**Background**

Builders of small assembly machines need a compact air-driven unit that picks up a part, swings it half a turn and sets it down. They buy it complete, bolt it into their own machines and pipe it to their own valves. Some will take the grip off and fit their own tool.

**Goals**

- Swing 180 degrees, each end adjustable by 5 degrees either way, without play at the ends.
- Torque at the output: 1.9 N m at 6.3 bar.
- Half a turn in 0.2 s with a bare output, and in 1.5 s with 0.3 kg in the fingers.
- Grip parts 6 to 9 mm thick between two parallel fingers, with 45 N a finger at 5.5 bar.
- Carry 1.4 kg centred on the bare output. Standing loads there: 333 N pull, 1,550 N push, 22.6 N m tilt.
- Swing speed and end angles set from outside, in the machine.

**Constraints**

- Base: four M4 on a 76.2 mm circle, two 3 mm dowels 63.5 mm apart.
- Output face 33.35 mm above the base: four M4 on a 57.15 mm circle, four 3 mm dowel holes on 44.45 mm.
- Grip centre, set by the machines' nests: 24.7 mm left of the swing axis, 59.3 mm in front, 64.55 mm above the base.
- Height 95 mm at most. Fixed part within a 100 mm circle, except air connections on one side, out to 85 mm. Swept radius 80 mm. Mass 1.1 kg.
- Dry air filtered to 40 micrometres, up to 8 bar, through 4 mm tube. No electric parts, but inductive sensors must be able to detect the ends of the swing.
- 300 units a year, at a works cost of 650 euros at most.
- The maker is a mid-sized pneumatics firm with its own machining and assembly, and regular suppliers of castings, mouldings, extrusions, forgings, sheet metal, gears, heat treatment, coatings and standard parts.

**Design reasoning**

**Half a turn within 33.35 mm of height**

1. **Two small pistons drive one pinion.** A single piston of equal area would need a bore of 19 × √2 = 26.9 mm. With 3.2 mm walls above and below, that makes 33.3 mm and leaves no height for an output. A vane would fit, but its corner seals need moulds of their own, and at 300 units a year the cost aim favours stock O-rings. So two 19 mm bores lie side by side, 22.2 mm apart. Their racks push opposite sides of the pinion.

2. **The pinion has module 0.7 and 18 teeth, 12.6 mm pitch diameter.** At 6.3 bar each piston gives 0.63 × 283.5 = 179 N, so the pair gives 2 × 179 × 6.3 mm = 2.25 N m. With 15% lost to friction, 1.9 N m remains. Half a turn takes 19.8 mm of travel. The 43.6 mm pistons then stay 0.85 mm off the bores' ends, or 0.3 mm with the stops set 5 degrees out. With 20 teeth the same pistons would travel 22 mm and hit the ends.

3. **Each air port serves both bores.** It feeds the near end of its own bore and, through drilled galleries, the far end of the other. Both pistons therefore push at once from one valve. Pressed steel balls close the galleries' outer mouths.

**Carrying the tilt on a short shaft**

4. **A four-point thin-section bearing sits on top, a plain bush below.** The bearing is 25.4 × 34.9 × 4.76 mm and takes pull and push in one row. A second row under it would cut into the bores, whose tops lie only 2 mm below its seat. The 22.6 N m tilt acts over about 22.5 mm between bearing and bush, so each takes 1.0 kN. The bearing is rated at 1.6 kN across its axis and the bush at 3.5 kN. The bush is 7 mm outside, because the bores leave no room for the seat of a ball bearing that would take this load.

5. **Both bearing rings are slip fits, clamped by their faces.** A ring nut on an M38 × 0.5 collar holds the outer ring. Three M3 screws draw the flange onto the inner ring, against a steel hub pressed and keyed on the pinion. No press force passes through the balls.

**Stopping without play, and without a damper**

6. **The flange stops on a hardened 5 mm dowel in the body.** The dowel runs in an arc groove and meets an M4 screw at each end. Air keeps the flange pressed on the screw, so the teeth's backlash doesn't show. The screws enter from the rim, and two stacked M3 set screws on a brass pad lock each one.

7. **Throttles limit the blow.** At an estimated stop stiffness of 20 kN/mm, 0.025 J gives √(2 × 0.025 × 20×10⁶) = 1,000 N, and this is the limit. The bare flange at 900 degrees/s brings an estimated 0.012 J. The 0.3 kg part, 64 mm from the axis, adds 0.0027 J at 120 degrees/s but 0.057 J at 550. A loaded swing must therefore be slow. Dampers would shorten it, at the price of height and money.

8. **A knurled flow adjuster surrounds each of the body's two ports.** Two turns move its hollow cone over a 1 mm hole in the exhaust, and a check valve lets the supply in freely. Plain fittings in the ports would save money. But the adjusters throttle only the exhaust, and after an air failure the bores are empty, so the first swing would lunge at the stop and at any hand in its way. The bought banjo fittings are therefore meter-in: they throttle the supply and let the exhaust out freely. That first swing has to be tested with the full load.

**Reaching a grip point beside the axis**

9. **A plate and an upright carry the gripper.** One bracket from solid would turn most of a 50 mm high block into chips. A plate 11.1 mm thick and a flat bar 31 × 10.8 mm cost less. The upright stands in a shallow seat that fixes its place.

10. **One piston moves both jaws.** A piston for each jaw would need a link to keep the part centred. Here a blade on the rod has two slots at 35 degrees, so 3.6 mm of stroke moves each jaw 3.6 × tan 35° = 2.5 mm. The finger steps are 5.4 mm apart when shut and 10.4 mm when open. At 30 degrees they would open to 9.6 mm, which is tight round a 9 mm part.

11. **The 22 mm piston pulls with 181 N at 5.5 bar** (330 mm² beside the 8 mm rod). Without friction each jaw gets 181.4 / 2 / tan 35° = 130 N. The fingertip lies 33 mm ahead of the guide rods and loads the 18 mm sleeves hard. With a friction of 0.2 on slots and rods, about 48 N is left, an estimate to be tested. The seals' drag still comes off that, and 11 N of it at the piston would use up the margin over 45 N.

12. **The jaws slide on two 4 mm dowel pins.** The cost aim decides this: ground miniature rails would cost many times as much. Each jaw has a long sleeve on one pin and a slotted eye on the other, so the pins' spacing can't bind it.

**Materials and making at 300 a year**

- Body and flange are hard-anodised 6061, turned and milled from bar. A die-casting tool of, say, 20,000 euros would add 67 euros to each unit in the first year. A steel body would add about 0.5 kg and break the mass limit.
- Rack pistons and pinion are 42CrMo4 with cut, induction-hardened teeth. Split PTFE rings keep the pistons' steel off the hard coat.
- The hub is C45, with a broached keyway and a ground bearing seat. The ring nut is turned from 42CrMo4.
- Port plugs are 7075, flow adjusters 6061, both turned.
- Plate, upright, gripper cylinder and jaw housing are milled 6061.
- The slotted blade and the jaws are case-hardened 16MnCr5, because they slide under load. Fingers are nickel-plated C45 with hardened tips.
- A laser-cut stainless plate on the upright is a target for a sensor on the machine.
- Bought: bearing, bush, key, steel balls, brass pads, dowels, screws, washers, seals, guide rings, check valves and fittings.

**Putting it together, and getting back in**

1. Plug the galleries and the two M5 sensor ports, then press in the stop dowel and the bush.
2. Slide in the pistons with rings and seals, then the port plugs. Drop a loose pin through each plug. It holds 241 N at 8 bar, and the flange covers it. Screw on the flow adjusters.
3. Press the hub on the keyed pinion. Drive both racks home with air at the front port and lower the pinion, its key 8 degrees clockwise of the ports' line.
4. Slip on the bearing and tighten its ring nut to 8 N m.
5. Fit the flange, true it to 0.025 mm and tighten its screws to 1.3 N m. Set and lock the stops, and screw the two banjo fittings into the body's ports.
6. Screw the upright to the plate from below, and dowel and screw the plate to the flange.
7. Build the gripper aside and mount it, then add the sensor's target plate and the gripper's two elbows. The gripper's tubes hang in a loose loop for the swing; the body's two stand still.

New piston seals need the gripper's plate, flange, ring nut, pinion and port plugs out, but no press fit is undone.

**The brief, line by line**

The model that follows still lacks the grip's holding valve and the flow adjusters' metering notch, and can't be released without them.

- Swing and adjustment: met, with the pistons 0.3 mm clear at the worst setting.
- No play at the ends: met while air is on. Neither axis holds without air.
- Part held through an air failure: missed. So that no part drops on a hand, the gripper's shutting port needs a pilot-operated check valve with a hand release, at some cost in money and mass. A valve small enough for the M5 port, its place beside the gripper and the branch of the opening tube that pilots it have to be worked out; how long it holds has to be tested.
- Torque: 1.9 N m at 6.3 bar by calculation, to be tested. At 5.5 bar it is only 1.7.
- Swing times of 0.2 s and 1.5 s: to be tested, at banjo settings that also tame the first swing after an air failure.
- Grip force: about 48 N before the seals' drag, to be tested. That drag has to be worked out first; above 11 N, the bore or the slots' angle must change.
- Parts of 6 to 9 mm: met, 5.4 to 10.4 mm.
- 0.3 kg in the fingers: to be tested. It may slip some 0.2 mm at the stop. The buyers have yet to say whether their nests allow that; if not, the finger steps need side walls.
- 1.4 kg on the output: met at rest, as 14 N is little for the bearing. Its swing is to be tested, with the throttles set for its inertia.
- Pull and push: to be tested. The bearing bears about 4 kN along its axis, but the push also bends the flange's 3.3 mm web.
- Tilt: to be tested. The bearings have margin when it acts alone, but the load also passes a 5.35 mm long press joint on the pinion and a 3.3 mm web in the flange. The joint's edge pressure and the web's stress, under the push too, must be calculated before the test.
- Settings from outside: met, by the knurled adjusters and the screws in the flange's rim.
- Base, output face and grip centre: met as given.
- Height: met, 84.5 mm without the tubes. Fixed part: met, 91 mm over the sensor ports' screws. Connections: met, 74 mm. Sweep: met, 69 mm without the tubes. The place of the grip's holding valve and the loop of the gripper's tubes have to be checked against both the height and the sweep.
- Mass: estimated at 0.93 kg without the grip's holding valve, to be weighed with it.
- Air at 8 bar: to be proof tested.
- Air filtered to 40 micrometres: not shown. A quarter turn opens the adjuster's cone by only 0.125 × tan 12° = 0.027 mm, so grains can lodge there in a slow swing. A metering notch with a wider gap has to be designed and tried.
- No electric parts: met. Sensing: provided for at both ends, to be tested.
- Works cost: not costed, which must be done against the 650 euros before release. Bar stock, dowel-pin guides, stock seals and the two-piece bracket serve it.

design.py (build123d, millimetres) builds the pieces and their assembly, and ends with product, the parts list, where each made piece names the folder of its shop programs. Its other words: bodies: what moves as one, the first standing still; joins: how the copies of a body hold; joints: a tree, each at 0 in the pose drawn; after: joints that move first; holds_by: the pair that keeps a setting, or hand, or load; flexible: thin and springy; stops: copies that meet at the end of a range; loops: pins that close a linkage; couples: gears, screws, belts and cables; order: each copy with the way it comes from, and how far; show: about six seconds of the product at work; stands: false if it is held, hung or bolted down; mounted: what a wall, door or bench holds; along: threaded on before the wire is fixed; yearly: how many are made in a year; spec: the ratings, loads, sizes and flows of such a product; drives: what moves each axis; tools: tool points with their payload. Part 1 of 2:

FILE: design.py
"""Pneumatic rotary gripper: a twin-piston rack-and-pinion actuator that swings a parallel gripper through 180 degrees."""
from math import acos, cos, hypot, pi, radians, sin, sqrt, tan

from build123d import *


# ---- Shop standards
PITCH = {3: 0.5, 4: 0.7, 5: 0.8}  # metric coarse threads
CLEARANCE = {3: 3.4, 4: 4.5}
POINT, JIG_POINT = 140, 118  # drill points
LEAD = 0.3  # lead-in and edge chamfer
SPOT_FACE = 7  # a hole that enters the rim at a slant starts with a short, wider drill, from this far out
DOWEL_D, PRESS, SLIP = 3, 0.025, 0.02  # reamed under size for a pressed dowel, over size for a loose one
DOWEL_TIGHT, DOWEL_LOOSE = DOWEL_D - PRESS, DOWEL_D + SLIP
STATIC_CORD, STATIC_DEPTH, STATIC_WIDTH = 1, 0.8, 1.3  # small O-rings and their grooves
PISTON_CORD, PISTON_DEPTH, PISTON_WIDTH = 1.5, 1.28, 2  # sliding O-rings and their grooves
SEAL_LEAD = 30  # slope that leads a seal into its bore
SEAL_RAMP, RAMP_BLEND = 20, 1  # the rack seals' lead-ins, and the radius that blends each into the bore (ISO 3601-2)

# ---- Ratings
SWING_BAR, GRIP_BAR, AIR_BAR_MOST = 6.3, 5.5, 8  # each axis is rated at its own pressure
SWING_TORQUE, SWING_YIELD = 1.9, 0.85  # N m at the flange, and the share of the pistons' work that friction leaves
# The stops are hard, so the throttles must bring the flange in with 0.025 J at most: a blow of 1 kN on a stop of 20 kN/mm.
STOP_JOULES, STOP_STIFFNESS = 0.025, 20e6
BARE_SPEED = 900  # degrees a second, with nothing on the flange: 0.012 J
EMPTY_SPEED = 550  # with this gripper, empty: 0.022 J
LOADED_SPEED = 120  # with 0.3 kg in the fingers: 0.004 J, and the work slips 0.2 at the stop

# ---- Actuator body: z = 0 is its base, the air ports point to +x
BODY_D, BODY_H, ACTUATOR_H = 85.73, 25.4, 33.35
BODY_R = BODY_D / 2
BORE_D, BORE_Y, BORE_Z = 19, 11.1, 12.7
BORE_END = 32.55  # floor of each bore at -x, and face of its plug at +x: a rack that touches either is 8 degrees past the swing
CHAMBER_D, CHAMBER_FLOOR = 14.4, 6.4
PASS_D, PASS_X = 19.6, 7.1  # each bore is this wide along the pinion's window and at its plug, so that the rack seals (19.4 free) touch no edge
MAIN_BORE, MAIN_OD, MAIN_W = 25.4, 34.924, 4.762  # four-point thin-section bearing, 1 x 1 3/8 x 3/16 in; it bears 1.6 kN across its axis and about 4 kN along it
MAIN_Z, MAIN_SEAT, MAIN_RELIEF_D, MAIN_RELIEF_Z = 24.15, 34.935, 32.2, 23.1  # both rings slip into place and are clamped by their faces
COLLAR_D, COLLAR_PITCH, COLLAR_TOP = 38, 0.5, 28.7  # M38 x 0.5
COLLAR_RELIEF_D, COLLAR_RELIEF_W = 37.3, 1.25  # thread undercut DIN 76-B: the cap runs on until it clamps the narrowest bearing
BUSH_BORE, BUSH_OD, BUSH_L = 5, 7, 5  # wrapped PTFE bush in an H7 seat that stays clear of both bores; it bears 3.5 kN, and the rated tilt gives it 1 kN
BASE_CIRCLE, BASE_THREAD = 76.2, 10  # four M4 mounting threads
BASE_DOWELS, BASE_DOWEL_DEPTH = 63.5, 6
PLUG_MOUTH_D, PLUG_SEAT_X, PLUG_SEAT_END = 20.4, 32.4, 35.85  # the plug's seal seats between these places, short of the base's thread
PLUG_PIN_D, PLUG_PIN_L, PLUG_PIN_X, PLUG_PIN_Z, PLUG_PIN_PLAY = 2.5, 24, 37.9, 1, 0.05  # a loose pin keeps each plug against 240 N; the flange covers it
SENSOR_Y, SENSOR_RECESS_D, SENSOR_FLOOR = 8, 12.5, 39.4  # M5 sensor ports in the bores' far ends

# ---- Cross-porting: each port also feeds the far end of the other bore, through a link, a long and a cross gallery
GALLERY_RISE, CROSS_X = 8.6, -34.4  # height over or under the bores' axes
GALLERY_Y, GALLERY_SKEW = 19.3, 5  # the long gallery meets the cross gallery at this y
CROSS_PLUG_Y, LONG_PLUG_RUN = 22.7, 67.2  # floors of their mouths
BALL_PRESS = 0.06  # a steel ball, wetted with anaerobic sealant, shuts each gallery's mouth
CROSS_GALLERY = dict(spot=4.1, ball=2.5, seat=2, pilot_d=1.8, pilot=21, d=1.5, length=CROSS_PLUG_Y + BORE_Y - 1)
LONG_GALLERY = dict(spot=4.6, ball=4, seat=2.6, pilot_d=3.3, pilot=42, d=2.2, length=LONG_PLUG_RUN - 0.2)
LINK_D, LINK_X, LINK_RUN = 1.2, 33.1, 62.4
INLET_D, INLET_RISE, INLET_DEPTH = 6, 6.2, 2.2  # recess in the bore's floor that opens the cross gallery

# ---- Rack and pinion
MODULE, TEETH, PRESSURE_ANGLE, BACKLASH = 0.7, 18, 20, 0.04
PITCH_R, TOOTH_PITCH = MODULE * TEETH / 2, MODULE * pi
SWING, ADJUST = 180, 5  # each end can be set this far either way
STROKE, OVERTRAVEL = PITCH_R * radians(SWING), PITCH_R * radians(ADJUST)
RACK_D, RACK_L, RACK_WAIST_D, RACK_FLAT_L, RACK_GAPS = 18.75, 43.6, 17, 35, 11  # the steel stays 0.1 off the bore
RACK_GROOVE_D, RACK_GROOVE_X, RACK_GROOVE_END = 16.45, 18, 21.3  # each end's groove takes a guide ring, and the seal outside it
GUIDE_RING_T, GUIDE_RING_W, GUIDE_RING_GAP = 1.25, 1.5, 0.3  # they bear the teeth's side load, 100 N at most, at 3.5 MPa
RACK_LINE = BORE_Y - PITCH_R
RACK_TEETH_L, RUN_OUT_Y = (RACK_GAPS - 1) * TOOTH_PITCH, RACK_LINE - 1.4 * MODULE  # room under the roots for the cutter at both ends
PINION_END, TEETH_Z, PINION_TOP = 1.7, 7, 31.6  # heights over the base
JOURNAL_D, JOURNAL_ROOT, TEETH_LEAD = 4.97, 0.5, 1.7  # the teeth begin with a cone that finds the racks
SHANK_D, SHANK_PRESS = 10, 0.03  # ground to h6, it stays tight in the hub's H7 bore
KEY_W, KEY_L, KEY_DEPTH, KEY_Z = 2, 6, 1.2, 27.7  # DIN 6885 A
KEYWAY_W, KEYWAY_R = 2.03, 6.1  # in both hub and flange

# ---- Bearing hub and cap: z = 0 is the actuator's base
HUB_D, HUB_LIP_D, HUB_LIP, HUB_TOP = 25.38, 27.2, 0.8, 28.7  # it ends under the narrowest bearing's top, so that the flange seats on the inner ring; the press on the pinion swells it by 0.012 at most
CLAMP_R, CLAMP_ANGLE = 9.3, 30
CAP_D, CAP_Z, CAP_TOP, CAP_RUN_OUT = 39.8, 26.3, 29.8, 0.9  # a ring nut on the collar holds the outer ring down
SPANNER_D, SPANNER_R = 1.4, 18.1  # four pin spanner holes
SINK_D, SINK_UNDER = 6.72, 0.1  # ISO 10642 M3 head, just under its face

# ---- Output flange: z = 0 is its underside
FLANGE_Z = 25.7
FLANGE_T = ACTUATOR_H - FLANGE_Z
TOOL_CIRCLE, TOOL_DOWEL_CIRCLE, TOOL_DOWEL_DEPTH = 57.15, 44.45, 4  # four M4 and four 3 mm dowel holes
RECESS_D, RECESS_DEPTH, SOCKET_D, SOCKET_DEPTH, KEYWAY_DEPTH = 40.2, 4.35, SHANK_D + SHANK_PRESS, 2.9, 2  # the socket is a locating fit on the pinion's shank, H7/h6
STOP_Y, STOP_Z, STOP_SCREW_L, STOP_MOUTH_D, STOP_MOUTH_X = 33.7, 3, 18, 4.2, -23.2  # M4 stop screws
STOP_R, STOP_DOWEL_D, STOP_DOWEL_L, STOP_DOWEL_Z = 34.3, 5, 16, 14.6
TRACK_W, TRACK_DEPTH, TRACK_OVERRUN = 5.4, 5.4, ADJUST + 1  # arc groove for the stop dowel
LOCK_X, LOCK_L = -13, 2
LOCK_PAD_D, LOCK_PAD_T = 2.4, 0.6  # brass, to spare the stop screw's thread

# ---- Port plug and flow adjuster: z is the distance from the swing's axis, and the plug's +x faces the other plug
PLUG_D, PLUG_FACE = 20.3, 39.7
PLUG_BOSS_D, PLUG_NOSE_D, PLUG_NOSE_Z, PLUG_LAND_Z, PLUG_GROOVE_Z = 4, 17, 33.05, 33.8, 34.3  # the nose leaves the link's mouth free
PLUG_FLAT, PLUG_FLAT_Z = 8.85, 36.4  # clears the base's screw between the plugs
VALVE_BORE, VALVE_GROOVE_Z, VALVE_FACE = 13.6, 41.7, 43.4  # the seal stays covered over the whole travel
VALVE_CONE_Z, VALVE_CONE_L, VALVE_ANGLE, VALVE_TRAVEL = 43.5, 1.3, 12, 1  # the adjuster's hollow cone, as shut; 1.2 turns open give a swing of 0.2 s, a quarter turn 1 s
METER_D, METER_Z = 1, VALVE_CONE_Z + VALVE_CONE_L / 2  # the hole that this cone covers
VALVE_HOLE_R, VALVE_HOLE_ANGLE, VALVE_PILOT_D, VALVE_PILOT = 5.05, 40, 1.6, 5  # two holes from the bore to the cone
CHECK_D, CHECK_L, CHECK_R, CHECK_FEED_R, CHECK_PRESS = 2.5, 5.5, 3.5, 2.9, 0.03  # air enters freely by a check valve, so that only the exhaust is throttled
STEM_D, STEM_PITCH, STEM_BORE, STEM_END = 8, 0.5, 8.3, 50.35  # M8 x 0.5; wide open, 3 turns hold 2 kN against 73 N
STEM_GROOVE_Z, STEM_LAND_END, STEM_RELIEF_D, STEM_THREAD_Z = 45.5, 47.3, 7.3, 48.05  # a plain land backs the seal
PORT_THREAD, PORT_DRILL, GASKET_T = 5, 6.7, 0.5  # M5 air port, and its gasket as squeezed
KNOB_D, KNOB_L, KNOB_EDGE, KNOB_THREAD = 15.9, 9.52, 0.6, 2.4
KNURL_TEETH, KNURL_ROWS, KNURL_DEPTH = 32, 5, 0.25  # diamond knurl
KNOB_Z = STEM_END + GASKET_T - KNOB_L  # wide open, against the fitting

# ---- Adapter and upright: z = 0 is the flange's face
ADAPTER_D, ADAPTER_T, ADAPTER_BACK, ADAPTER_CORNER = 69.8, 11.1, 8.5, 3
ADAPTER_STEP_Y, ADAPTER_STEP = -16.3, 0.5
COUNTERBORE_D, COUNTERBORE_FLOOR = 8, 5.8
ADAPTER_DOWEL_L, ADAPTER_DOWEL_TOP, PUNCH_D = 12, 8.3, 3.6  # the punch stops on the floor of a counterbore, which sets the dowel's depth
GRIP_X, GRIP_W, GRIP_H, GRIP_RISE = -24.7, 31, 38, 31.2  # the gripper's axis, and its section
UPRIGHT_T, UPRIGHT_CORNER, UPRIGHT_SEAT = 10.8, 1.6, 1
UPRIGHT_Y, GRIP_Y = ADAPTER_BACK - UPRIGHT_T / 2, ADAPTER_BACK - UPRIGHT_T
UPRIGHT_FOOT = ADAPTER_T - UPRIGHT_SEAT
UPRIGHT_AXIS = GRIP_RISE - UPRIGHT_FOOT
UPRIGHT_H = UPRIGHT_AXIS + GRIP_H / 2
FOOT_SCREWS_X, FOOT_BORE_D, FOOT_BORE_DEPTH, FOOT_THREAD = (-30, -14.5), 7.6, 5.3, 8.5  # M4 from below
MOUNT_Y, MOUNT_DOWEL_X, MOUNT_DOWEL_DEPTH = 15, 5.5, 4.5  # two M4 and two dowels hold the gripper
PLATE_T, PLATE_L, PLATE_LOW, PLATE_HIGH, PLATE_CORNER = 1.5, 21.5, 1.5, 17.8, 1  # sensor plate; heights over the gripper's axis
PLATE_SCREWS_Y, PLATE_NOTCH, PLATE_THREAD = (5, 13), 11, 5.5

# ---- Gripper: z = 0 is its rear face, z points to the finger tips, y is up
CYLINDER_L, GRIP_L, GRIP_EDGE = 12.5, 29, 1.5
TIE_X, TIE_Y, NOTCH_R, NOTCH_L, TIE_THREAD = 12.5, 16, 3.1, 4.5, 4.8  # four M3 corner screws
GRIP_BORE, GRIP_FLOOR, SPIGOT_L = 22, 1.6, 2
AIR_Y, OPEN_PORT_Z, SHUT_PORT_Z, AIR_THREAD = 9.3, 4.1, 8.75, 4.5  # M5 ports in the right side
FEED_D, FEED_Y, FEED_SHIFT, FEED_DEPTH = 1.5, 9, 1.3, 11  # drillings from the ports into the bore
SIDE_HOLES_Y, SIDE_HOLES_Z, SIDE_THREAD = 10, (3.4, 9.6), 4  # M3 in the left side
WINDOW_W, WINDOW_H, WINDOW_R, WINDOW_FLOOR = 25.4, 28, 2.2, 15.9
TOP_HOLES_X, TOP_HOLES_Z, VENT_Z, VENT_D, VENT_DEPTH = 6.25, 18.3, 18.5, 2.2, 3.2  # spare M4 mounting threads, and vents of the corner threads
GUIDE_D, GUIDE_X, GUIDE_Z, GUIDE_L, GUIDE_MOUTH = 4, 8.5, 23.9, 36, 0.5
GUIDE_SINK, GUIDE_STOP_D, GUIDE_RECESS = 0.3, 3.4, 0.9  # each rod slips through one wall, and is pressed into the other up to a knock-out hole; the left one comes from below
GRIP_STROKE, GRIP_OVERRUN, WEDGE_ANGLE = 3.6, 0.6, 35  # the fingers meet before the piston bottoms, whatever the play
JAW_STROKE = GRIP_STROKE * tan(radians(WEDGE_ANGLE))
PISTON_D, PISTON_L, PISTON_BOSS_D, PISTON_BOSS, PISTON_GROOVE_Z = 21.85, 3.6, 11, 0.6, 1.4
SCREW_SEAL_BORE, SCREW_SEAL_SEAT = 4, 6.2  # O-ring under the rod's end, so that no air passes along the screw
PISTON_Z = GRIP_FLOOR + GRIP_OVERRUN
PISTON_OVERALL = CYLINDER_L - SPIGOT_L - PISTON_Z - GRIP_STROKE
ROD_BORE, ROD_D, ROD_TIP_D, ROD_Z, ROD_SEAL_Z, ROD_THREAD = 8, 7.95, 7.2, 5.4, 13.2, 7.7  # the rod's seal lies in the housing
WEDGE_D, WEDGE_T, WEDGE_Z, WEDGE_END, WEDGE_CORNER = 20, 4, 16.6, 26.5, 2.8
WEDGE_FLAT_Z = 15.5  # the blade's flats run back into the rod, to clear the jaws
SLOT_W, SLOT_SHUT, SLOT_OPEN = 3.23, 0.8, 0.3  # the slots run on so far past the pins at each end
PIN_D, PIN_L, PIN_HOLE, PIN_Y, PIN_Z = 3.18, 11.11, 3.2, 4, 23.1  # 1/8 x 7/16 in dowel, loose between the floor of its hole and the guide rod
PIN_FLOOR, PIN_VENT_D = -4.75, 1.5
JAW_W, JAW_Z, JAW_END, JAW_IN, JAW_OUT = 24.6, 19.3, 29.4, 0.1, 11.2
JAW_MIDDLE_W, SLEEVE_X, SLEEVE_Y, EYE_Y, JAW_BORE = 11, 5.7, -7, 7.2, 4.05  # a long sleeve on one rod, a short eye on the other
EYE_SLOT = 0.2  # the eye is a slot, so that the rods' pitch can't bind the jaw
SLEEVE_END, SLEEVE_R, NEST_END, NEST_R = 27.4, 1.5, 28, 2.1  # the other jaw's sleeve nests under the eye
FORK_W, FORK_Z, JAW_EDGE = 4.2, 29.8, 1
TANG_W, TANG_T, TANG_END, TANG_R, TANG_PLAY = 14, 5.7, 36.4, 2.6, 0.05
FINGER_W, FINGER_T, FINGER_SHOULDER, FINGER_CORNER = 24.6, 10, 42, 3.2
NECK_W, NECK_R, FINGER_END, TIP_EDGE = 8.4, 3.2, 60, 0.9
TIP_L, TIP_STEP, TIP_RELIEF_D = 6, 2.7, 1.5
FINGER_SCREW_X, FINGER_SCREW_Z = 3.9, 32.9

# ---- Push-in fittings for 4 mm tube, M5
TUBE_D, FITTING_THREAD, FITTING_BORE, GASKET_D, GASKET_FREE = 4, 4, 2.5, 7.4, 0.6
BANJO_D, BANJO_L, BANJO_HEX, BANJO_HEX_L, NEEDLE_D, NEEDLE_L = 9, 15, 7.7, 3, 5.6, 4.2
BANJO_BRANCH, BANJO_NECK_D, BANJO_NECK, BANJO_SOCKET_D, BANJO_REACH, BANJO_BLEND = 8.5, 7, 6.5, 10, 17.4, 0.8
BANJO_TILT = (-20, 25)  # the tube ends over the level, near and far
ELBOW_HEX, ELBOW_HEX_L, ELBOW_W, ELBOW_AXIS, ELBOW_L = 9, 5.8, 8, 11.6, 15.3
ELBOW_NECK_D, ELBOW_NECK, ELBOW_SOCKET_D, ELBOW_REACH = 7.3, 5, 9.4, 14.1
ELBOW_TILT = (12, 23)  # lower and upper
RELEASE_D, RELEASE_T, RELEASE_GAP, RELEASE_SLEEVE_D, RELEASE_SLEEVE = 9.2, 1.7, 0.8, 6.4, 4
RELEASE_BARB_D, RELEASE_BARB = 7.4, 1

UP, DOWN = (Align.CENTER, Align.CENTER, Align.MIN), (Align.CENTER, Align.CENTER, Align.MAX)
CUT = Mode.SUBTRACT
SIDES = (-1, 1)


# ---- Features. Holes go down the local z axis, from the current locations.
def point_length(d):
    return d / 2 / tan(radians(POINT / 2))


def entry(at, along):
    """The place where a hole starts, and the way it goes."""
    return Plane(origin=at, z_dir=-Vector(along)).location


def bored(d, depth):
    Cylinder(d / 2, depth, align=DOWN, mode=CUT)


def drilled(d, depth):
    bored(d, depth)
    with Locations((0, 0, -depth)):
        Cone(0, d / 2, point_length(d), align=DOWN, mode=CUT)


def sunk(d, size=LEAD):
    Cone(d / 2, d / 2 + size, size, align=DOWN, mode=CUT)


def tap_drill_depth(size, depth):
    return round(depth + 1.5 * PITCH[size] + 0.1, 2)


def tapped(size, depth, drill_depth=None):
    bored(size, depth)
    drilled(size - PITCH[size], drill_depth or tap_drill_depth(size, depth))


def reamer_drill(d):
    return round(d - 0.2, 1)


def reamed(d, depth):
    bored(d, depth)
    drilled(reamer_drill(d), depth + 0.6)
    sunk(d)


def ramp(small, large, angle):
    """The length of a cone between two diameters."""
    return (large - small) / 2 / tan(radians(angle))


def polar(r, angle):
    return r * cos(radians(angle)), r * sin(radians(angle))


def countersunk(depth):
    """The hole of an M3 countersunk screw."""
    bored(CLEARANCE[3], depth)
    sunk(CLEARANCE[3], SINK_UNDER + (SINK_D - CLEARANCE[3]) / 2)


def half_section(*corners):
    """The sketch to revolve about z, from (diameter, z) corners."""
    with BuildSketch(Plane.XZ) as section:
        with BuildLine():
            Polyline([(d / 2, z) for d, z in corners], close=True)
        make_face()
    return section.sketch


def groove(d, root, z, width):
    """The corners of a seal groove that starts at z."""
    return [(d, z), (root, z), (root, z + width), (d, z + width)]


def hexagon(across_flats, z):
    with BuildSketch(Plane.XY.offset(z)) as outline:
        RegularPolygon(across_flats / 2, 6, major_radius=False)
    return outline.sketch


# ---- The air galleries of the body. side -1: in front and high; side 1: behind and low.
def gallery_point(side, run):
    """A point of the long gallery, run from where it meets the cross gallery."""
    skew = radians(GALLERY_SKEW)
    return Vector(CROSS_X + run * cos(skew), side * (GALLERY_Y + run * sin(skew)), BORE_Z - side * GALLERY_RISE)


def gallery_way(side):
    return gallery_point(side, 0) - gallery_point(side, 1)


def galleries(side):
    """Mouth, way and sizes of the cross gallery, which passes behind the floor of its own side's bore, and of the long gallery."""
    return [(Vector(CROSS_X, side * CROSS_PLUG_Y, BORE_Z - side * GALLERY_RISE), Vector(0, -side, 0), CROSS_GALLERY),
            (gallery_point(side, LONG_PLUG_RUN), gallery_way(side), LONG_GALLERY)]


def ball_place(mouth, way, size):
    """The ball is driven down to the edge of the pilot."""
    edge = size["seat"] + point_length(size["ball"] - BALL_PRESS - size["pilot_d"])
    return Pos(mouth + way * (edge - sqrt(size["ball"] ** 2 - size["pilot_d"] ** 2) / 2 - 0.05))


def link_ends(side):
    """The link is drilled through the bore's open mouth, from the plug's seat to the long gallery."""
    end, axis = gallery_point(side, LINK_RUN), Vector(LINK_X, side * BORE_Y, BORE_Z)
    return axis + Vector(0, end.Y - axis.Y, end.Z - axis.Z).normalized() * PASS_D / 2, end


PASS_RAMP, MOUTH_RAMP = ramp(BORE_D, PASS_D, SEAL_RAMP), ramp(PASS_D, PLUG_MOUTH_D, SEAL_LEAD)
MAIN_TOP, BUSH_Z = MAIN_Z + MAIN_W, CHAMBER_FLOOR - BUSH_L
BASE_THREADS = [polar(BASE_CIRCLE / 2, 90 * k) for k in range(4)]
MAIN_POCKET = [(MAIN_SEAT + 2 * LEAD, COLLAR_TOP), (MAIN_SEAT, COLLAR_TOP - LEAD), (MAIN_SEAT, MAIN_Z), (MAIN_RELIEF_D, MAIN_Z), (MAIN_RELIEF_D, MAIN_RELIEF_Z),
               (CHAMBER_D, MAIN_RELIEF_Z), (CHAMBER_D, CHAMBER_FLOOR)]
COLLAR_RELIEF = [(COLLAR_RELIEF_D, BODY_H), (COLLAR_RELIEF_D, BODY_H + COLLAR_RELIEF_W - ramp(COLLAR_RELIEF_D, COLLAR_D, 45)), (COLLAR_D, BODY_H + COLLAR_RELIEF_W)]
BODY_SECTION = [(0, 0), (BODY_D - 2 * LEAD, 0), (BODY_D, LEAD), (BODY_D, BODY_H - 0.1), (BODY_D - 0.2, BODY_H), *COLLAR_RELIEF,
                (COLLAR_D, COLLAR_TOP - LEAD), (COLLAR_D - 2 * LEAD, COLLAR_TOP), *MAIN_POCKET, (0, CHAMBER_FLOOR)]
BORE_SECTION = [(0, -BORE_END), (BORE_D, -BORE_END), (BORE_D, -PASS_X - PASS_RAMP), (PASS_D, -PASS_X), (PASS_D, PASS_X), (BORE_D, PASS_X + PASS_RAMP),
                (BORE_D, PLUG_SEAT_X - PASS_RAMP), (PASS_D, PLUG_SEAT_X), (PASS_D, PLUG_SEAT_END), (PLUG_MOUTH_D, PLUG_SEAT_END + MOUTH_RAMP), (PLUG_MOUTH_D, BODY_R), (0, BODY_R)]


def bore_section():
    with BuildSketch(Plane.XZ) as section:
        Polygon(*[(d / 2, x) for d, x in BORE_SECTION], align=None)
        fillet(section.vertices().filter_by(lambda corner: abs(corner.X - BORE_D / 2) < 0.01 and corner.Y > 1 - BORE_END), RAMP_BLEND)
    return section.sketch


def make_body():
    with BuildPart() as body:
        revolve(half_section(*BODY_SECTION), Axis.Z)
        with Locations((0, 0, CHAMBER_FLOOR)):  # seat of the bush
            bored(BUSH_OD, BUSH_L)
            bored(reamer_drill(BUSH_OD), BUSH_L + 0.6)
            sunk(BUSH_OD)
        for side in SIDES:
            place = entry((0, side * BORE_Y, BORE_Z), (-1, 0, 0))  # cylinder bore with its reliefs and its plug seat
            revolve(place * bore_section(), Axis((0, side * BORE_Y, BORE_Z), (1, 0, 0)), mode=CUT)
            with Locations((PLUG_PIN_X, side * BORE_Y, BODY_H)):
                bored(PLUG_PIN_D + PLUG_PIN_PLAY, BODY_H - PLUG_PIN_Z)
                sunk(PLUG_PIN_D + PLUG_PIN_PLAY)
            with Locations(entry((-BODY_R, side * SENSOR_Y, BORE_Z), (1, 0, 0))):  # sensor port
                bored(SENSOR_RECESS_D, BODY_R - SENSOR_FLOOR)
                bored(5, BODY_R - BORE_END)
            for mouth, way, size in galleries(side):
                with Locations(entry(mouth, way)):  # mouth, ball seat, pilot and gallery
                    Cylinder(size["spot"] / 2, SPOT_FACE, align=UP, mode=CUT)
                    Cone(0, size["spot"] / 2, ramp(0, size["spot"], JIG_POINT / 2), align=DOWN, mode=CUT)
                    drilled(size["ball"] - BALL_PRESS, size["seat"])
                    drilled(size["pilot_d"], size["pilot"])
                    drilled(size["d"], size["length"])
            start, end = link_ends(side)
            way = (end - start).normalized()
            with Locations(entry(start - way, way)):  # link
                drilled(LINK_D, (end - start).length + 1)
            with Locations(entry((-BORE_END, -side * BORE_Y, BORE_Z - side * INLET_RISE), (-1, 0, 0))):  # inlet
                bored(INLET_D, INLET_DEPTH)
            with Locations(entry((0, side * BASE_DOWELS / 2, 0), (0, 0, 1))):
                reamed(DOWEL_LOOSE, BASE_DOWEL_DEPTH)
        with Locations(*[entry((x, y, 0), (0, 0, 1)) for x, y in BASE_THREADS]):
            tapped(4, BASE_THREAD)
        with Locations((0, STOP_R, BODY_H)):
            reamed(STOP_DOWEL_D - PRESS, BODY_H - STOP_DOWEL_Z)
    return body.part


def stop_track():
    with BuildSketch() as track:
        SlotArc(CenterArc((0, 0), STOP_R, -SWING / 2 - TRACK_OVERRUN, SWING + 2 * TRACK_OVERRUN, mode=Mode.PRIVATE), TRACK_W)
    return track.sketch


BOSS_Z = MAIN_TOP - FLANGE_Z
FLANGE_SECTION = [(0, FLANGE_T), (BODY_D - 2 * LEAD, FLANGE_T), (BODY_D, FLANGE_T - LEAD), (BODY_D, 0.1), (BODY_D - 0.2, 0), (RECESS_D, 0), (RECESS_D, RECESS_DEPTH),
                  (HUB_LIP_D, RECESS_DEPTH), (HUB_LIP_D, BOSS_Z), (0, BOSS_Z)]
KEYWAY_END = KEYWAY_R + KEYWAY_W / 2
CLAMP_SCREWS = [polar(CLAMP_R, CLAMP_ANGLE + 120 * k) for k in range(3)]


def make_flange():
    with BuildPart() as flange:
        revolve(half_section(*FLANGE_SECTION), Axis.Z)
        with Locations(entry((0, 0, BOSS_Z), (0, 0, 1))):  # the pinion's shank centres it
            bored(SOCKET_D, SOCKET_DEPTH)
            sunk(SOCKET_D)
        with BuildSketch(Plane.XY.offset(BOSS_Z)):  # keyway
            with Locations((KEYWAY_END / 2, 0)):
                SlotOverall(KEYWAY_END, KEYWAY_W)
        extrude(amount=KEYWAY_DEPTH, mode=CUT)
        extrude(stop_track(), amount=TRACK_DEPTH, dir=(0, 0, 1), mode=CUT)
        with Locations((0, 0, FLANGE_T)):  # tooling pattern
            with PolarLocations(TOOL_CIRCLE / 2, 4):
                bored(4, FLANGE_T)  # tapped through, as a blind thread 6 deep leaves the tap no room
            with PolarLocations(TOOL_DOWEL_CIRCLE / 2, 4):
                reamed(DOWEL_LOOSE, TOOL_DOWEL_DEPTH)
            with Locations(*CLAMP_SCREWS):
                countersunk(FLANGE_T)
        for side in SIDES:
            with Locations(entry((STOP_MOUTH_X, side * STOP_Y, STOP_Z), (1, 0, 0))):  # stop screw
                Cylinder(STOP_MOUTH_D / 2, SPOT_FACE, align=UP, mode=CUT)
                bored(4, -STOP_MOUTH_X - STOP_DOWEL_D / 2)
            with Locations(entry((LOCK_X, side * BODY_R, STOP_Z), (0, -side, 0))):  # its lock screws
                bored(3, BODY_R - STOP_Y)
    return flange.part


def pinion_outline():
    base_r, tip_r, root_r = PITCH_R * cos(radians(PRESSURE_ANGLE)), PITCH_R + MODULE, PITCH_R - 1.25 * MODULE

    def involute(r):
        angle = acos(min(base_r / r, 1))
        return tan(angle) - angle

    def flank(r, side, tooth):
        angle = 2 * pi * tooth / TEETH + side * ((TOOTH_PITCH / 2 - BACKLASH) / 2 / PITCH_R + involute(PITCH_R) - involute(r))
        return r * cos(angle), r * sin(angle)

    radii = [base_r + (tip_r - base_r) * (k / 5) ** 1.5 for k in range(6)]
    with BuildSketch(Plane.XY.offset(TEETH_Z)) as outline:
        with BuildLine():
            for tooth in range(TEETH):
                for side in SIDES:
                    Line(flank(root_r, side, tooth), flank(base_r, side, tooth))
                    Spline([flank(r, side, tooth) for r in radii])
                RadiusArc(flank(tip_r, -1, tooth), flank(tip_r, 1, tooth), -tip_r)
                RadiusArc(flank(root_r, 1, tooth), flank(root_r, -1, tooth + 1), -root_r)
        make_face()
    return outline.sketch


HUB_Z, PINION_SHANK_D, TIP_D = MAIN_Z - HUB_LIP, SHANK_D + SHANK_PRESS, 2 * (PITCH_R + MODULE)
TEETH_CONE = [(TIP_D - 2 * TEETH_LEAD, TEETH_Z), (TIP_D, TEETH_Z + TEETH_LEAD)]


def make_pinion():
    """z = 0 is the actuator's base."""
    with BuildPart() as pinion:
        extrude(pinion_outline(), amount=HUB_Z - TEETH_Z, dir=(0, 0, 1))
        revolve(half_section(TEETH_CONE[0], (TIP_D + 2, TEETH_Z), (TIP_D + 2, TEETH_Z + TEETH_LEAD + 1)), Axis.Z, mode=CUT)
        revolve(half_section((0, PINION_END), (JOURNAL_D - 2 * LEAD, PINION_END), (JOURNAL_D, PINION_END + LEAD), (JOURNAL_D, HUB_Z), (PINION_SHANK_D, HUB_Z),
                             (PINION_SHANK_D, PINION_TOP - LEAD), (PINION_SHANK_D - 2 * LEAD, PINION_TOP), (0, PINION_TOP)), Axis.Z)
        fillet([edge for edge in pinion.edges().filter_by_position(Axis.Z, TEETH_Z - 0.01, TEETH_Z + 0.01) if edge.radius < JOURNAL_D], JOURNAL_ROOT)
        with BuildSketch(Plane.YZ.offset(SHANK_D / 2 - KEY_DEPTH)):  # keyway
            with Locations((0, KEY_Z)):
                SlotOverall(KEY_L, KEY_W, rotation=90)
        extrude(amount=KEY_W, mode=CUT)
    return pinion.part


def make_bearing_hub():
    """It sits on the ends of the pinion's teeth, and its lip lies under the bearing's inner ring."""
    with BuildPart() as hub:
        revolve(half_section((SHANK_D + 2 * LEAD, HUB_Z), (HUB_LIP_D, HUB_Z), (HUB_LIP_D, MAIN_Z), (HUB_D, MAIN_Z), (HUB_D, HUB_TOP - LEAD), (HUB_D - 2 * LEAD, HUB_TOP),
                             (SHANK_D, HUB_TOP), (SHANK_D, HUB_Z + LEAD)), Axis.Z)
        with Locations((0, 0, HUB_TOP)):
            Box(KEYWAY_R, KEYWAY_W, HUB_TOP - HUB_Z, align=(Align.MIN, Align.CENTER, Align.MAX), mode=CUT)
            with Locations(*CLAMP_SCREWS):
                bored(3, HUB_TOP - HUB_Z)
    return hub.part


SPANNER_HOLES = [polar(SPANNER_R, 90 * k) for k in range(4)]


def make_bearing_cap():
    with BuildPart() as cap:
        revolve(half_section((COLLAR_D, CAP_Z), (CAP_D, CAP_Z), (CAP_D, CAP_TOP - LEAD), (CAP_D - 2 * LEAD, CAP_TOP), (MAIN_RELIEF_D, CAP_TOP), (MAIN_RELIEF_D, MAIN_TOP), (COLLAR_D, MAIN_TOP)), Axis.Z)
        with Locations(*[(x, y, CAP_TOP) for x, y in SPANNER_HOLES]):
            bored(SPANNER_D, CAP_TOP - MAIN_TOP)
    return cap.part


RACK_SEAL_X = (RACK_GROOVE_X + GUIDE_RING_W + RACK_GROOVE_END) / 2


def make_rack_piston():
    """Along z; the teeth face +y."""
    head = [(RACK_WAIST_D, RACK_FLAT_L / 2), (RACK_D, RACK_FLAT_L / 2), *groove(RACK_D, RACK_GROOVE_D, RACK_GROOVE_X, RACK_GROOVE_END - RACK_GROOVE_X),
            (RACK_D, RACK_L / 2 - LEAD), (RACK_D - 2 * LEAD, RACK_L / 2), (0, RACK_L / 2)]
    with BuildPart() as piston:
        revolve(half_section(*[(d, -z) for d, z in reversed(head)], *head), Axis.Z)
        with Locations((0, RACK_LINE + MODULE, 0)):  # flat at the tooth tips
            Box(RACK_D, RACK_D, RACK_FLAT_L, align=(Align.CENTER, Align.MIN, Align.CENTER), mode=CUT)
        with Locations(*[(0, RUN_OUT_Y, side * (RACK_FLAT_L + RACK_TEETH_L) / 4) for side in SIDES]):
            Box(RACK_D, RACK_D, (RACK_FLAT_L - RACK_TEETH_L) / 2, align=(Align.CENTER, Align.MIN, Align.CENTER), mode=CUT)
        half, slope = (TOOTH_PITCH / 2 + BACKLASH) / 2, tan(radians(PRESSURE_ANGLE))
        with BuildSketch(Plane.YZ):  # tooth gaps
            with Locations((RACK_LINE, 0)), GridLocations(0, TOOTH_PITCH, 1, RACK_GAPS):
                Polygon(*[(h, side * (half + h * slope)) for h, side in ((-1.25 * MODULE, -1), (1.2 * MODULE, -1), (1.2 * MODULE, 1), (-1.25 * MODULE, 1))], align=None)
        extrude(amount=RACK_D, both=True, mode=CUT)
    return piston.part


def valve_cone(z):
    """The diameter of the throttle's cone at z."""
    return STEM_BORE + 2 * (VALVE_CONE_Z + VALVE_CONE_L - z) * tan(radians(VALVE_ANGLE))


PLUG_LAND_D, VALVE_D, STEM_LAND_D = PASS_D - 0.05, VALVE_BORE - 0.1, STEM_BORE - 0.05
PLUG_GROOVE_D, VALVE_GROOVE_D, STEM_GROOVE_D = (d - 2 * STATIC_DEPTH for d in (PASS_D, VALVE_BORE, STEM_BORE))
PLUG_NOSE = [(PLUG_BOSS_D, BORE_END), (PLUG_BOSS_D, PLUG_NOSE_Z), (PLUG_NOSE_D, PLUG_NOSE_Z), (PLUG_NOSE_D, PLUG_LAND_Z), (PLUG_LAND_D - LEAD, PLUG_LAND_Z), (PLUG_LAND_D, PLUG_LAND_Z + LEAD / 2)]
PLUG_CONE = [(PLUG_LAND_D, PLUG_SEAT_END + 0.1), (PLUG_D, PLUG_SEAT_END + 0.1 + ramp(PLUG_LAND_D, PLUG_D, SEAL_LEAD))]
PLUG_EDGE = [(PLUG_D, PLUG_FACE - LEAD), (PLUG_D - 2 * LEAD, PLUG_FACE), (VALVE_D, PLUG_FACE)]
VALVE_SEAT = [(VALVE_D, VALVE_FACE - 0.1), (VALVE_D - 0.2, VALVE_FACE), (valve_cone(VALVE_FACE), VALVE_FACE), (STEM_LAND_D, VALVE_FACE + ramp(STEM_LAND_D, valve_cone(VALVE_FACE), VALVE_ANGLE))]
STEM_TIP = [(STEM_D, STEM_END - LEAD), (STEM_D - 2 * LEAD, STEM_END)]
VALVE_HOLES = [polar(VALVE_HOLE_R, side * VALVE_HOLE_ANGLE) for side in SIDES]


def make_port_plug():
    """Air enters the bore through the check valve; it leaves by the two valve holes, along the cone and through the metering hole."""
    with BuildPart() as plug:
        revolve(half_section((0, BORE_END), *PLUG_NOSE, *groove(PLUG_LAND_D, PLUG_GROOVE_D, PLUG_GROOVE_Z, STATIC_WIDTH), *PLUG_CONE, *PLUG_EDGE,
                             *groove(VALVE_D, VALVE_GROOVE_D, VALVE_GROOVE_Z, STATIC_WIDTH), *VALVE_SEAT, *groove(STEM_LAND_D, STEM_GROOVE_D, STEM_GROOVE_Z, STATIC_WIDTH),
                             (STEM_LAND_D, STEM_LAND_END), (STEM_RELIEF_D, STEM_LAND_END), (STEM_RELIEF_D, STEM_THREAD_Z), (STEM_D, STEM_THREAD_Z), *STEM_TIP, (0, STEM_END)), Axis.Z)
        with Locations((PLUG_FLAT, 0, PLUG_FLAT_Z)):
            Box(PLUG_D, PLUG_D, PLUG_D, align=(Align.MIN, Align.CENTER, Align.MIN), mode=CUT)
        with Locations(entry((0, PLUG_D / 2, PLUG_PIN_X), (0, -1, 0))):
            bored(PLUG_PIN_D + 2 * PLUG_PIN_PLAY, PLUG_D)
        with Locations((0, 0, STEM_END)):
            tapped(5, PORT_THREAD, PORT_DRILL)
        with Locations(entry((0, 0, METER_Z), (-1, 0, 0))):
            bored(METER_D, VALVE_D / 2)
        with Locations(*[entry((x, y, PLUG_NOSE_Z), (0, 0, 1)) for x, y in VALVE_HOLES]):
            drilled(VALVE_PILOT_D, VALVE_PILOT)
            bored(METER_D, VALVE_FACE - PLUG_NOSE_Z)
        with Locations(entry((-CHECK_R, 0, PLUG_NOSE_Z), (0, 0, 1))):
            bored(CHECK_D - CHECK_PRESS, CHECK_L)
            drilled(reamer_drill(CHECK_D), CHECK_L + 0.6)
        with Locations(entry((-CHECK_FEED_R, 0, PLUG_NOSE_Z), (0, 0, 1))):
            drilled(METER_D, METER_Z - PLUG_NOSE_Z)
    return plug.part


KNOB_FACE = VALVE_CONE_Z + VALVE_TRAVEL - KNOB_Z
KNOB_BORES = [(VALVE_BORE + 2 * LEAD, 0), (VALVE_BORE, ramp(0, 2 * LEAD, SEAL_LEAD)), (VALVE_BORE, KNOB_FACE), (valve_cone(VALVE_CONE_Z), KNOB_FACE),
              (STEM_BORE, KNOB_FACE + VALVE_CONE_L), (STEM_BORE, KNOB_L - KNOB_THREAD)]


KNURL_ROOT_D, KNURL_L = KNOB_D - 2 * KNURL_DEPTH, KNOB_L - 2 * KNOB_EDGE
KNURL_STEP = KNURL_L / (KNURL_ROWS + 1)


def knurl_tooth():
    wide, long, foot = pi * KNURL_ROOT_D / KNURL_TEETH / 2 - 0.02, KNURL_STEP - 0.04, 0.05
    with BuildPart() as tooth:
        with BuildSketch(Plane.YZ.offset(KNURL_ROOT_D / 2 - foot)):
            Polygon((wide, 0), (0, long), (-wide, 0), (0, -long), align=None)
        extrude(amount=KNURL_DEPTH + foot, taper=60)
    return tooth.part


def make_flow_adjuster():
    """Screwed in, its hollow cone closes on the plug's metering hole; the same cone leads the stem seal in."""
    tooth = knurl_tooth()
    with BuildPart() as knob:
        revolve(half_section(*KNOB_BORES, (STEM_D, KNOB_L - KNOB_THREAD), (STEM_D, KNOB_L), (KNOB_D - 2 * KNOB_EDGE, KNOB_L),
                             *groove(KNOB_D, KNURL_ROOT_D, KNOB_L - KNOB_EDGE, -KNURL_L), (KNOB_D, LEAD), (KNOB_D - 2 * LEAD, 0)), Axis.Z)
        with Locations(*[Location((0, 0, KNOB_EDGE + (row + 1) * KNURL_STEP), (0, 0, row * 180 / KNURL_TEETH)) for row in range(KNURL_ROWS)]), PolarLocations(0, KNURL_TEETH):
            add(tooth)
    return knob.part


def adapter_outline():
    with BuildSketch() as outline:
        Circle(ADAPTER_D / 2)
        with Locations((0, ADAPTER_BACK)):
            Rectangle(ADAPTER_D, ADAPTER_D, align=(Align.CENTER, Align.MIN), mode=CUT)
        fillet(outline.vertices().group_by(Axis.Y)[-1], ADAPTER_CORNER)
    return outline.sketch


ADAPTER_SCREWS = [(TOOL_CIRCLE / 2, 0), (0, -TOOL_CIRCLE / 2)]
ADAPTER_DOWELS = [(0, -TOOL_DOWEL_CIRCLE / 2), (-TOOL_DOWEL_CIRCLE / 2, 0)]


def upright_seat():
    """Its two walls locate the upright."""
    with BuildSketch(Plane.XY.offset(UPRIGHT_FOOT)) as seat:
        with Locations((GRIP_X + GRIP_W / 2, GRIP_Y)):
            RectangleRounded(GRIP_W, GRIP_W / 2, UPRIGHT_CORNER, align=(Align.MAX, Align.MIN))
    return seat.sketch


def make_adapter():
    with BuildPart() as adapter:
        extrude(adapter_outline(), amount=ADAPTER_T)
        with Locations((0, ADAPTER_STEP_Y, ADAPTER_T - ADAPTER_STEP)):  # the front lies a little lower
            Box(ADAPTER_D, ADAPTER_D, ADAPTER_T, align=(Align.CENTER, Align.MAX, Align.MIN), mode=CUT)
        extrude(upright_seat(), amount=UPRIGHT_SEAT, mode=CUT)
        with Locations((0, 0, ADAPTER_T)):
            with Locations(*ADAPTER_SCREWS):
                CounterBoreHole(CLEARANCE[4] / 2, COUNTERBORE_D / 2, ADAPTER_T - COUNTERBORE_FLOOR)
            with Locations(*ADAPTER_DOWELS):
                CounterBoreHole(DOWEL_TIGHT / 2, PUNCH_D / 2, ADAPTER_T - ADAPTER_DOWEL_TOP)
        with Locations(*[entry((x, y, 0), (0, 0, 1)) for x, y in ADAPTER_DOWELS]):
            sunk(DOWEL_TIGHT)
        with Locations(*[entry((x, UPRIGHT_Y, 0), (0, 0, 1)) for x in FOOT_SCREWS_X]):
            CounterBoreHole(CLEARANCE[4] / 2, FOOT_BORE_D / 2, FOOT_BORE_DEPTH)
    return adapter.part


MOUNT_DOWELS = [(side * MOUNT_DOWEL_X, -side * MOUNT_Y) for side in SIDES]


def upright_outline():
    with BuildSketch() as outline:
        RectangleRounded(GRIP_W, UPRIGHT_T, UPRIGHT_CORNER)
    return outline.sketch


def make_upright():
    """The origin is the middle of its foot."""
    with BuildPart() as upright:
        extrude(upright_outline(), amount=UPRIGHT_H)
        chamfer(upright.faces().sort_by(Axis.Z)[-1].edges(), LEAD)
        for side in SIDES:
            with Locations(entry((0, -UPRIGHT_T / 2, UPRIGHT_AXIS + side * MOUNT_Y), (0, 1, 0))):
                bored(CLEARANCE[4], UPRIGHT_T)
        with Locations(*[entry((x, -UPRIGHT_T / 2, UPRIGHT_AXIS + y), (0, 1, 0)) for x, y in MOUNT_DOWELS]):
            reamed(DOWEL_TIGHT, MOUNT_DOWEL_DEPTH)
        with Locations(*[entry((x - GRIP_X, 0, 0), (0, 0, 1)) for x in FOOT_SCREWS_X]):
            tapped(4, FOOT_THREAD)
        with Locations(*[entry((GRIP_W / 2, 0, UPRIGHT_AXIS + y), (-1, 0, 0)) for y in PLATE_SCREWS_Y]):
            tapped(3, PLATE_THREAD)
    return upright.part


def sensor_plate_outline():
    """x runs back from the gripper's rear face, y is the height over its axis."""
    with BuildSketch() as outline:
        with Locations((UPRIGHT_T, PLATE_LOW)):
            Rectangle(PLATE_L, PLATE_HIGH - PLATE_LOW, align=(Align.MAX, Align.MIN))
        with Locations((-SHUT_PORT_Z - PLATE_L / 2, AIR_Y)):  # clears the upper elbow
            SlotCenterToCenter(PLATE_L, PLATE_NOTCH, mode=CUT)
        fillet(outline.vertices().group_by(Axis.X)[0] + outline.vertices().group_by(Axis.X)[-1], PLATE_CORNER)
    return outline.sketch


def make_sensor_plate():
    with BuildPart() as plate:
        extrude(sensor_plate_outline(), amount=PLATE_T)
        with Locations(*[(UPRIGHT_T / 2, y, PLATE_T) for y in PLATE_SCREWS_Y]):
            Hole(CLEARANCE[3] / 2)
    return plate.part


def gripper_outline(z=0):
    with BuildSketch(Plane.XY.offset(z)) as outline:
        Rectangle(GRIP_W, GRIP_H)
        chamfer(outline.vertices(), GRIP_EDGE)
    return outline.sketch


TIES = [(a * TIE_X, b * TIE_Y) for a, b in ((1, 1), (-1, 1), (-1, -1), (1, -1))]
AIR_PORTS = [(-1, OPEN_PORT_Z), (1, SHUT_PORT_Z)]
JOINT_SEAL_D, BORE_LEAD = GRIP_BORE + 2 * STATIC_WIDTH, ramp(0, 2 * LEAD, SEAL_LEAD)


def make_gripper_cylinder():
    with BuildPart() as cylinder:
        extrude(gripper_outline(), amount=CYLINDER_L)
        with BuildSketch():  # notches for the corner screws' heads
            with GridLocations(2 * (TIE_X + NOTCH_R), 2 * (TIE_Y + NOTCH_R), 2, 2):
                RectangleRounded(4 * NOTCH_R, 4 * NOTCH_R, NOTCH_R)
        extrude(amount=NOTCH_L, mode=CUT)
        with Locations((0, 0, CYLINDER_L)):
            bored(GRIP_BORE, CYLINDER_L - GRIP_FLOOR)
            bored(JOINT_SEAL_D, STATIC_DEPTH)
            with Locations((0, 0, -STATIC_DEPTH)):
                Cone(GRIP_BORE / 2, GRIP_BORE / 2 + LEAD, BORE_LEAD, align=DOWN, mode=CUT)
            with Locations(*TIES):
                bored(CLEARANCE[3], CYLINDER_L)
            with GridLocations(0, 2 * MOUNT_Y, 1, 2):
                bored(4, CYLINDER_L)
        for side, z in AIR_PORTS:
            with Locations(entry((GRIP_W / 2, side * AIR_Y, z), (-1, 0, 0))):
                tapped(5, AIR_THREAD)
            with Locations(entry((GRIP_W / 2, side * FEED_Y, z + side * FEED_SHIFT), (-1, 0, 0))):
                drilled(FEED_D, FEED_DEPTH)
        for side in SIDES:
            with Locations(*[entry((-GRIP_W / 2, side * SIDE_HOLES_Y, z), (1, 0, 0)) for z in SIDE_HOLES_Z]):
                tapped(3, SIDE_THREAD)
        with Locations(*[entry((x, y, 0), (0, 0, 1)) for x, y in MOUNT_DOWELS]):
            reamed(DOWEL_LOOSE, MOUNT_DOWEL_DEPTH)
    return cylinder.part


def window_outline():
    with BuildSketch(Plane.XY.offset(WINDOW_FLOOR)) as outline:
        RectangleRounded(WINDOW_W, WINDOW_H, WINDOW_R)
    return outline.sketch


SPIGOT_D, SPIGOT_Z = GRIP_BORE - 0.05, CYLINDER_L - SPIGOT_L
WALL, ROD_GROOVE_D = (GRIP_H - WINDOW_H) / 2, ROD_D + 2 * PISTON_DEPTH

def make_jaw_housing():
    """Its rear wall is the cylinder's head."""
    with BuildPart() as housing:
        extrude(gripper_outline(CYLINDER_L), amount=GRIP_L - CYLINDER_L)
        chamfer(housing.faces().sort_by(Axis.Z)[-1].edges(), LEAD)
        revolve(half_section((0, SPIGOT_Z), (SPIGOT_D - 2 * LEAD, SPIGOT_Z), (SPIGOT_D, SPIGOT_Z + LEAD), (SPIGOT_D, CYLINDER_L), (0, CYLINDER_L)), Axis.Z)
        extrude(window_outline(), amount=GRIP_L, mode=CUT)
        with Locations((0, 0, WINDOW_FLOOR)):
            bored(ROD_BORE, WINDOW_FLOOR)
            sunk(ROD_BORE)
        with Locations((0, 0, ROD_SEAL_Z)):
            Cylinder(ROD_GROOVE_D / 2, PISTON_WIDTH, mode=CUT)
        with Locations(*[entry((x, y, CYLINDER_L), (0, 0, 1)) for x, y in TIES]):
            tapped(3, TIE_THREAD)
        for side in SIDES:  # top and bottom are alike, turned half round
            with Locations(*[entry((x * TOP_HOLES_X, side * GRIP_H / 2, TOP_HOLES_Z), (0, -side, 0)) for x in SIDES]):
                bored(4, WALL)
                sunk(4, 0.2)
            with Locations(entry((side * GUIDE_X, side * GRIP_H / 2, GUIDE_Z), (0, -side, 0))):  # the way in of one guide rod, and its seat
                bored(GUIDE_D + SLIP, WALL)
                sunk(GUIDE_D + SLIP, GUIDE_MOUTH)
                bored(GUIDE_D - PRESS, GUIDE_SINK + GUIDE_L)
                bored(GUIDE_STOP_D, GRIP_H)
            with Locations(entry((-side * GUIDE_X, side * GRIP_H / 2, GUIDE_Z), (0, -side, 0))):  # mouth of the other's knock-out hole
                bored(GUIDE_D, GUIDE_RECESS)
                sunk(GUIDE_D, GUIDE_MOUTH)
            with Locations(*[entry((x * TIE_X, side * GRIP_H / 2, VENT_Z), (0, -side, 0)) for x in SIDES]):
                drilled(VENT_D, VENT_DEPTH)
    return housing.part


PISTON_GROOVE_D = GRIP_BORE - 2 * PISTON_DEPTH


def make_gripper_piston():
    """z = 0 is its rear boss."""
    front, seat = PISTON_BOSS + PISTON_L, ROD_Z - PISTON_Z
    with BuildPart() as piston:
        revolve(half_section((0, 0), (PISTON_BOSS_D, 0), (PISTON_BOSS_D, PISTON_BOSS), (PISTON_D - 0.4, PISTON_BOSS), (PISTON_D, PISTON_BOSS + 0.2),
                             *groove(PISTON_D, PISTON_GROOVE_D, PISTON_GROOVE_Z, PISTON_WIDTH), (PISTON_D, front - 0.2), (PISTON_D - 0.4, front),
                             (PISTON_BOSS_D, front), (PISTON_BOSS_D, PISTON_OVERALL), (ROD_BORE, PISTON_OVERALL), (ROD_BORE, seat),
                             (SCREW_SEAL_SEAT, seat), (SCREW_SEAL_SEAT, seat - STATIC_DEPTH), (0, seat - STATIC_DEPTH)), Axis.Z)
        with Locations(entry((0, 0, 0), (0, 0, 1))):
            countersunk(seat)
    return piston.part


def wedge_slots():
    """Each starts at its jaw's pin and runs back and outward."""
    run = hypot(GRIP_STROKE, JAW_STROKE) + SLOT_OPEN
    back, out = polar((run - SLOT_SHUT) / 2, WEDGE_ANGLE)
    with BuildSketch(Plane.YZ) as slots:
        for side in SIDES:
            with Locations((side * (PIN_Y + out), PIN_Z - back)):
                SlotCenterToCenter(run + SLOT_SHUT, SLOT_W, rotation=90 + side * WEDGE_ANGLE)
    return slots.sketch


ROD_TIP = [(ROD_TIP_D, ROD_Z), (ROD_D, ROD_Z + ramp(ROD_TIP_D, ROD_D, SEAL_LEAD))]
WEDGE_NOSE = [(WEDGE_D, WEDGE_END - WEDGE_CORNER), (WEDGE_D - 2 * WEDGE_CORNER, WEDGE_END)]


def make_wedge():
    """Piston rod and slotted blade in one."""
    with BuildPart() as wedge:
        revolve(half_section((0, ROD_Z), *ROD_TIP, (ROD_D, WEDGE_Z), (WEDGE_D, WEDGE_Z), *WEDGE_NOSE, (0, WEDGE_END)), Axis.Z)
        with Locations(*[(side * (WEDGE_T + WEDGE_D) / 2, 0, WEDGE_FLAT_Z) for side in SIDES]):
            Box(WEDGE_D, WEDGE_D, WEDGE_END, align=UP, mode=CUT)
        extrude(wedge_slots(), amount=WEDGE_T, both=True, mode=CUT)
        with Locations(entry((0, 0, ROD_Z), (0, 0, 1))):
            tapped(3, ROD_THREAD)
    return wedge.part


def plan(y):
    """Sketch plane at height y, for outlines in (x, z); its normal points down."""
    return Plane.XZ.offset(-y)


def jaw_outline(y, play=0):
    """The jaw's block with its tang; with play, the pocket that the tang needs in the finger."""
    with BuildSketch(plan(y)) as outline:
        with Locations((0, JAW_Z)):
            Rectangle(JAW_W + 2 * play, JAW_END - JAW_Z, align=(Align.CENTER, Align.MIN))
            Rectangle(TANG_W + 2 * play, TANG_END + play - JAW_Z, align=(Align.CENTER, Align.MIN))
        fillet(outline.vertices().filter_by(lambda corner: abs(corner.X) < TANG_W / 2 + 1), TANG_R)
    return outline.sketch


def sleeve_outline():
    with BuildSketch(plan(JAW_IN)) as outline:
        with Locations((SLEEVE_X, JAW_Z)):
            RectangleRounded(JAW_W / 2 - SLEEVE_X, SLEEVE_END - JAW_Z, SLEEVE_R, align=(Align.MIN, Align.MIN))
    return outline.sketch


def nest_outline():
    with BuildSketch(plan(EYE_Y)) as outline:
        with Locations((-JAW_MIDDLE_W / 2, NEST_END)):
            RectangleRounded(JAW_W / 2, JAW_W / 2, NEST_R, align=(Align.MAX, Align.MAX))
    return outline.sketch


TANG_TOP = JAW_IN + TANG_T
FINGER_SCREWS = [(side * FINGER_SCREW_X, FINGER_SCREW_Z) for side in SIDES]


def make_jaw():
    """The upper jaw; the lower one is the same, turned half round."""
    with BuildPart() as jaw:
        extrude(jaw_outline(JAW_OUT), amount=JAW_OUT - JAW_IN, dir=(0, -1, 0))
        with Locations((0, TANG_TOP, JAW_END)):  # the finger lies on the tang
            Box(JAW_W, JAW_OUT, TANG_END, align=(Align.CENTER, Align.MIN, Align.MIN), mode=CUT)
        chamfer(jaw.faces().sort_by(Axis.Y)[-1].edges().filter_by(Axis.Z), JAW_EDGE)
        extrude(sleeve_outline(), amount=JAW_IN - SLEEVE_Y)
        extrude(nest_outline(), amount=EYE_Y, mode=CUT)
        with BuildSketch(plan(JAW_OUT)):  # fork round the wedge
            SlotCenterPoint((0, JAW_Z), (0, FORK_Z), FORK_W)
        extrude(amount=JAW_OUT, mode=CUT)
        with BuildSketch(plan(JAW_OUT)):  # sleeve and eye
            with Locations((GUIDE_X, GUIDE_Z)):
                Circle(JAW_BORE / 2)
            with Locations((-GUIDE_X, GUIDE_Z)):
                SlotCenterToCenter(EYE_SLOT, JAW_BORE)
        extrude(amount=JAW_OUT - SLEEVE_Y, mode=CUT)
        with Locations(*[entry((side * GUIDE_X, JAW_OUT, GUIDE_Z), (0, -1, 0)) for side in SIDES]):
            sunk(JAW_BORE)
        with Locations(entry((JAW_W / 2, PIN_Y, PIN_Z), (-1, 0, 0))):
            bored(PIN_HOLE, JAW_W / 2 - PIN_FLOOR)
            sunk(PIN_HOLE)
            bored(PIN_VENT_D, JAW_W)
        with Locations(*[entry((x, TANG_TOP, z), (0, -1, 0)) for x, z in FINGER_SCREWS]):
            bored(3, TANG_T)
    return jaw.part


def finger_outline(y=FINGER_T):
    with BuildSketch(plan(y)) as outline:
        with Locations((0, JAW_END)):
            Rectangle(FINGER_W, FINGER_SHOULDER - JAW_END, align=(Align.CENTER, Align.MIN))
            chamfer(outline.vertices().group_by(Axis.Y)[-1], FINGER_CORNER)
            Rectangle(NECK_W, FINGER_END - JAW_END, align=(Align.CENTER, Align.MIN))
        fillet([v for v in outline.vertices() if abs(abs(v.X) - NECK_W / 2) < 0.01 and abs(v.Y - FINGER_SHOULDER) < 0.01], NECK_R)
    return outline.sketch


def make_finger():
    with BuildPart() as finger:
        extrude(finger_outline(), amount=FINGER_T, dir=(0, -1, 0))
        chamfer(finger.faces().sort_by(Axis.Z)[-1].edges().sort_by(Axis.Y)[-1], TIP_EDGE)
        extrude(jaw_outline(TANG_TOP, TANG_PLAY), amount=TANG_TOP, dir=(0, -1, 0), mode=CUT)  # pocket for the jaw's tang
        with Locations((0, TIP_STEP, FINGER_END - TIP_L)):  # gripping step with a relief in its corner
            Box(NECK_W, TIP_STEP, TIP_L, align=(Align.CENTER, Align.MAX, Align.MIN), mode=CUT)
            Cylinder(TIP_RELIEF_D / 2, NECK_W, rotation=(0, 90, 0), mode=CUT)
        with Locations(*[entry((x, FINGER_T, z), (0, -1, 0)) for x, z in FINGER_SCREWS]):
            bored(CLEARANCE[3], FINGER_T)
    return finger.part


# ---- Bought parts
KEY_SIZE = {3: 2.5, 4: 3, 5: 3}  # the M5 screws have low heads


def shank(d, top, length):
    tip = 0.7 * PITCH[d]
    return [(d, top), (d, tip - length), (d - 2 * tip, -length), (0, -length)]


def make_cap_screw(d, length, head_h=None):
    head_d, head_h = {3: 5.5, 4: 7, 5: 8.5}[d], head_h or d
    with BuildPart() as screw:
        revolve(half_section((0, head_h), (head_d - 0.2 * d, head_h), (head_d, head_h - 0.1 * d), (head_d, 0), *shank(d, 0, length)), Axis.Z)
        extrude(hexagon(KEY_SIZE[d], head_h), amount=-0.55 * head_h, mode=CUT)
    return screw.part


def make_countersunk_screw(d, length):
    head_d = 2.24 * d
    with BuildPart() as screw:
        revolve(half_section((0, 0), (head_d, 0), *shank(d, (d - head_d) / 2, length)), Axis.Z)
        extrude(hexagon(KEY_SIZE[d] - 0.5, 0), amount=-0.44 * d, mode=CUT)
    return screw.part
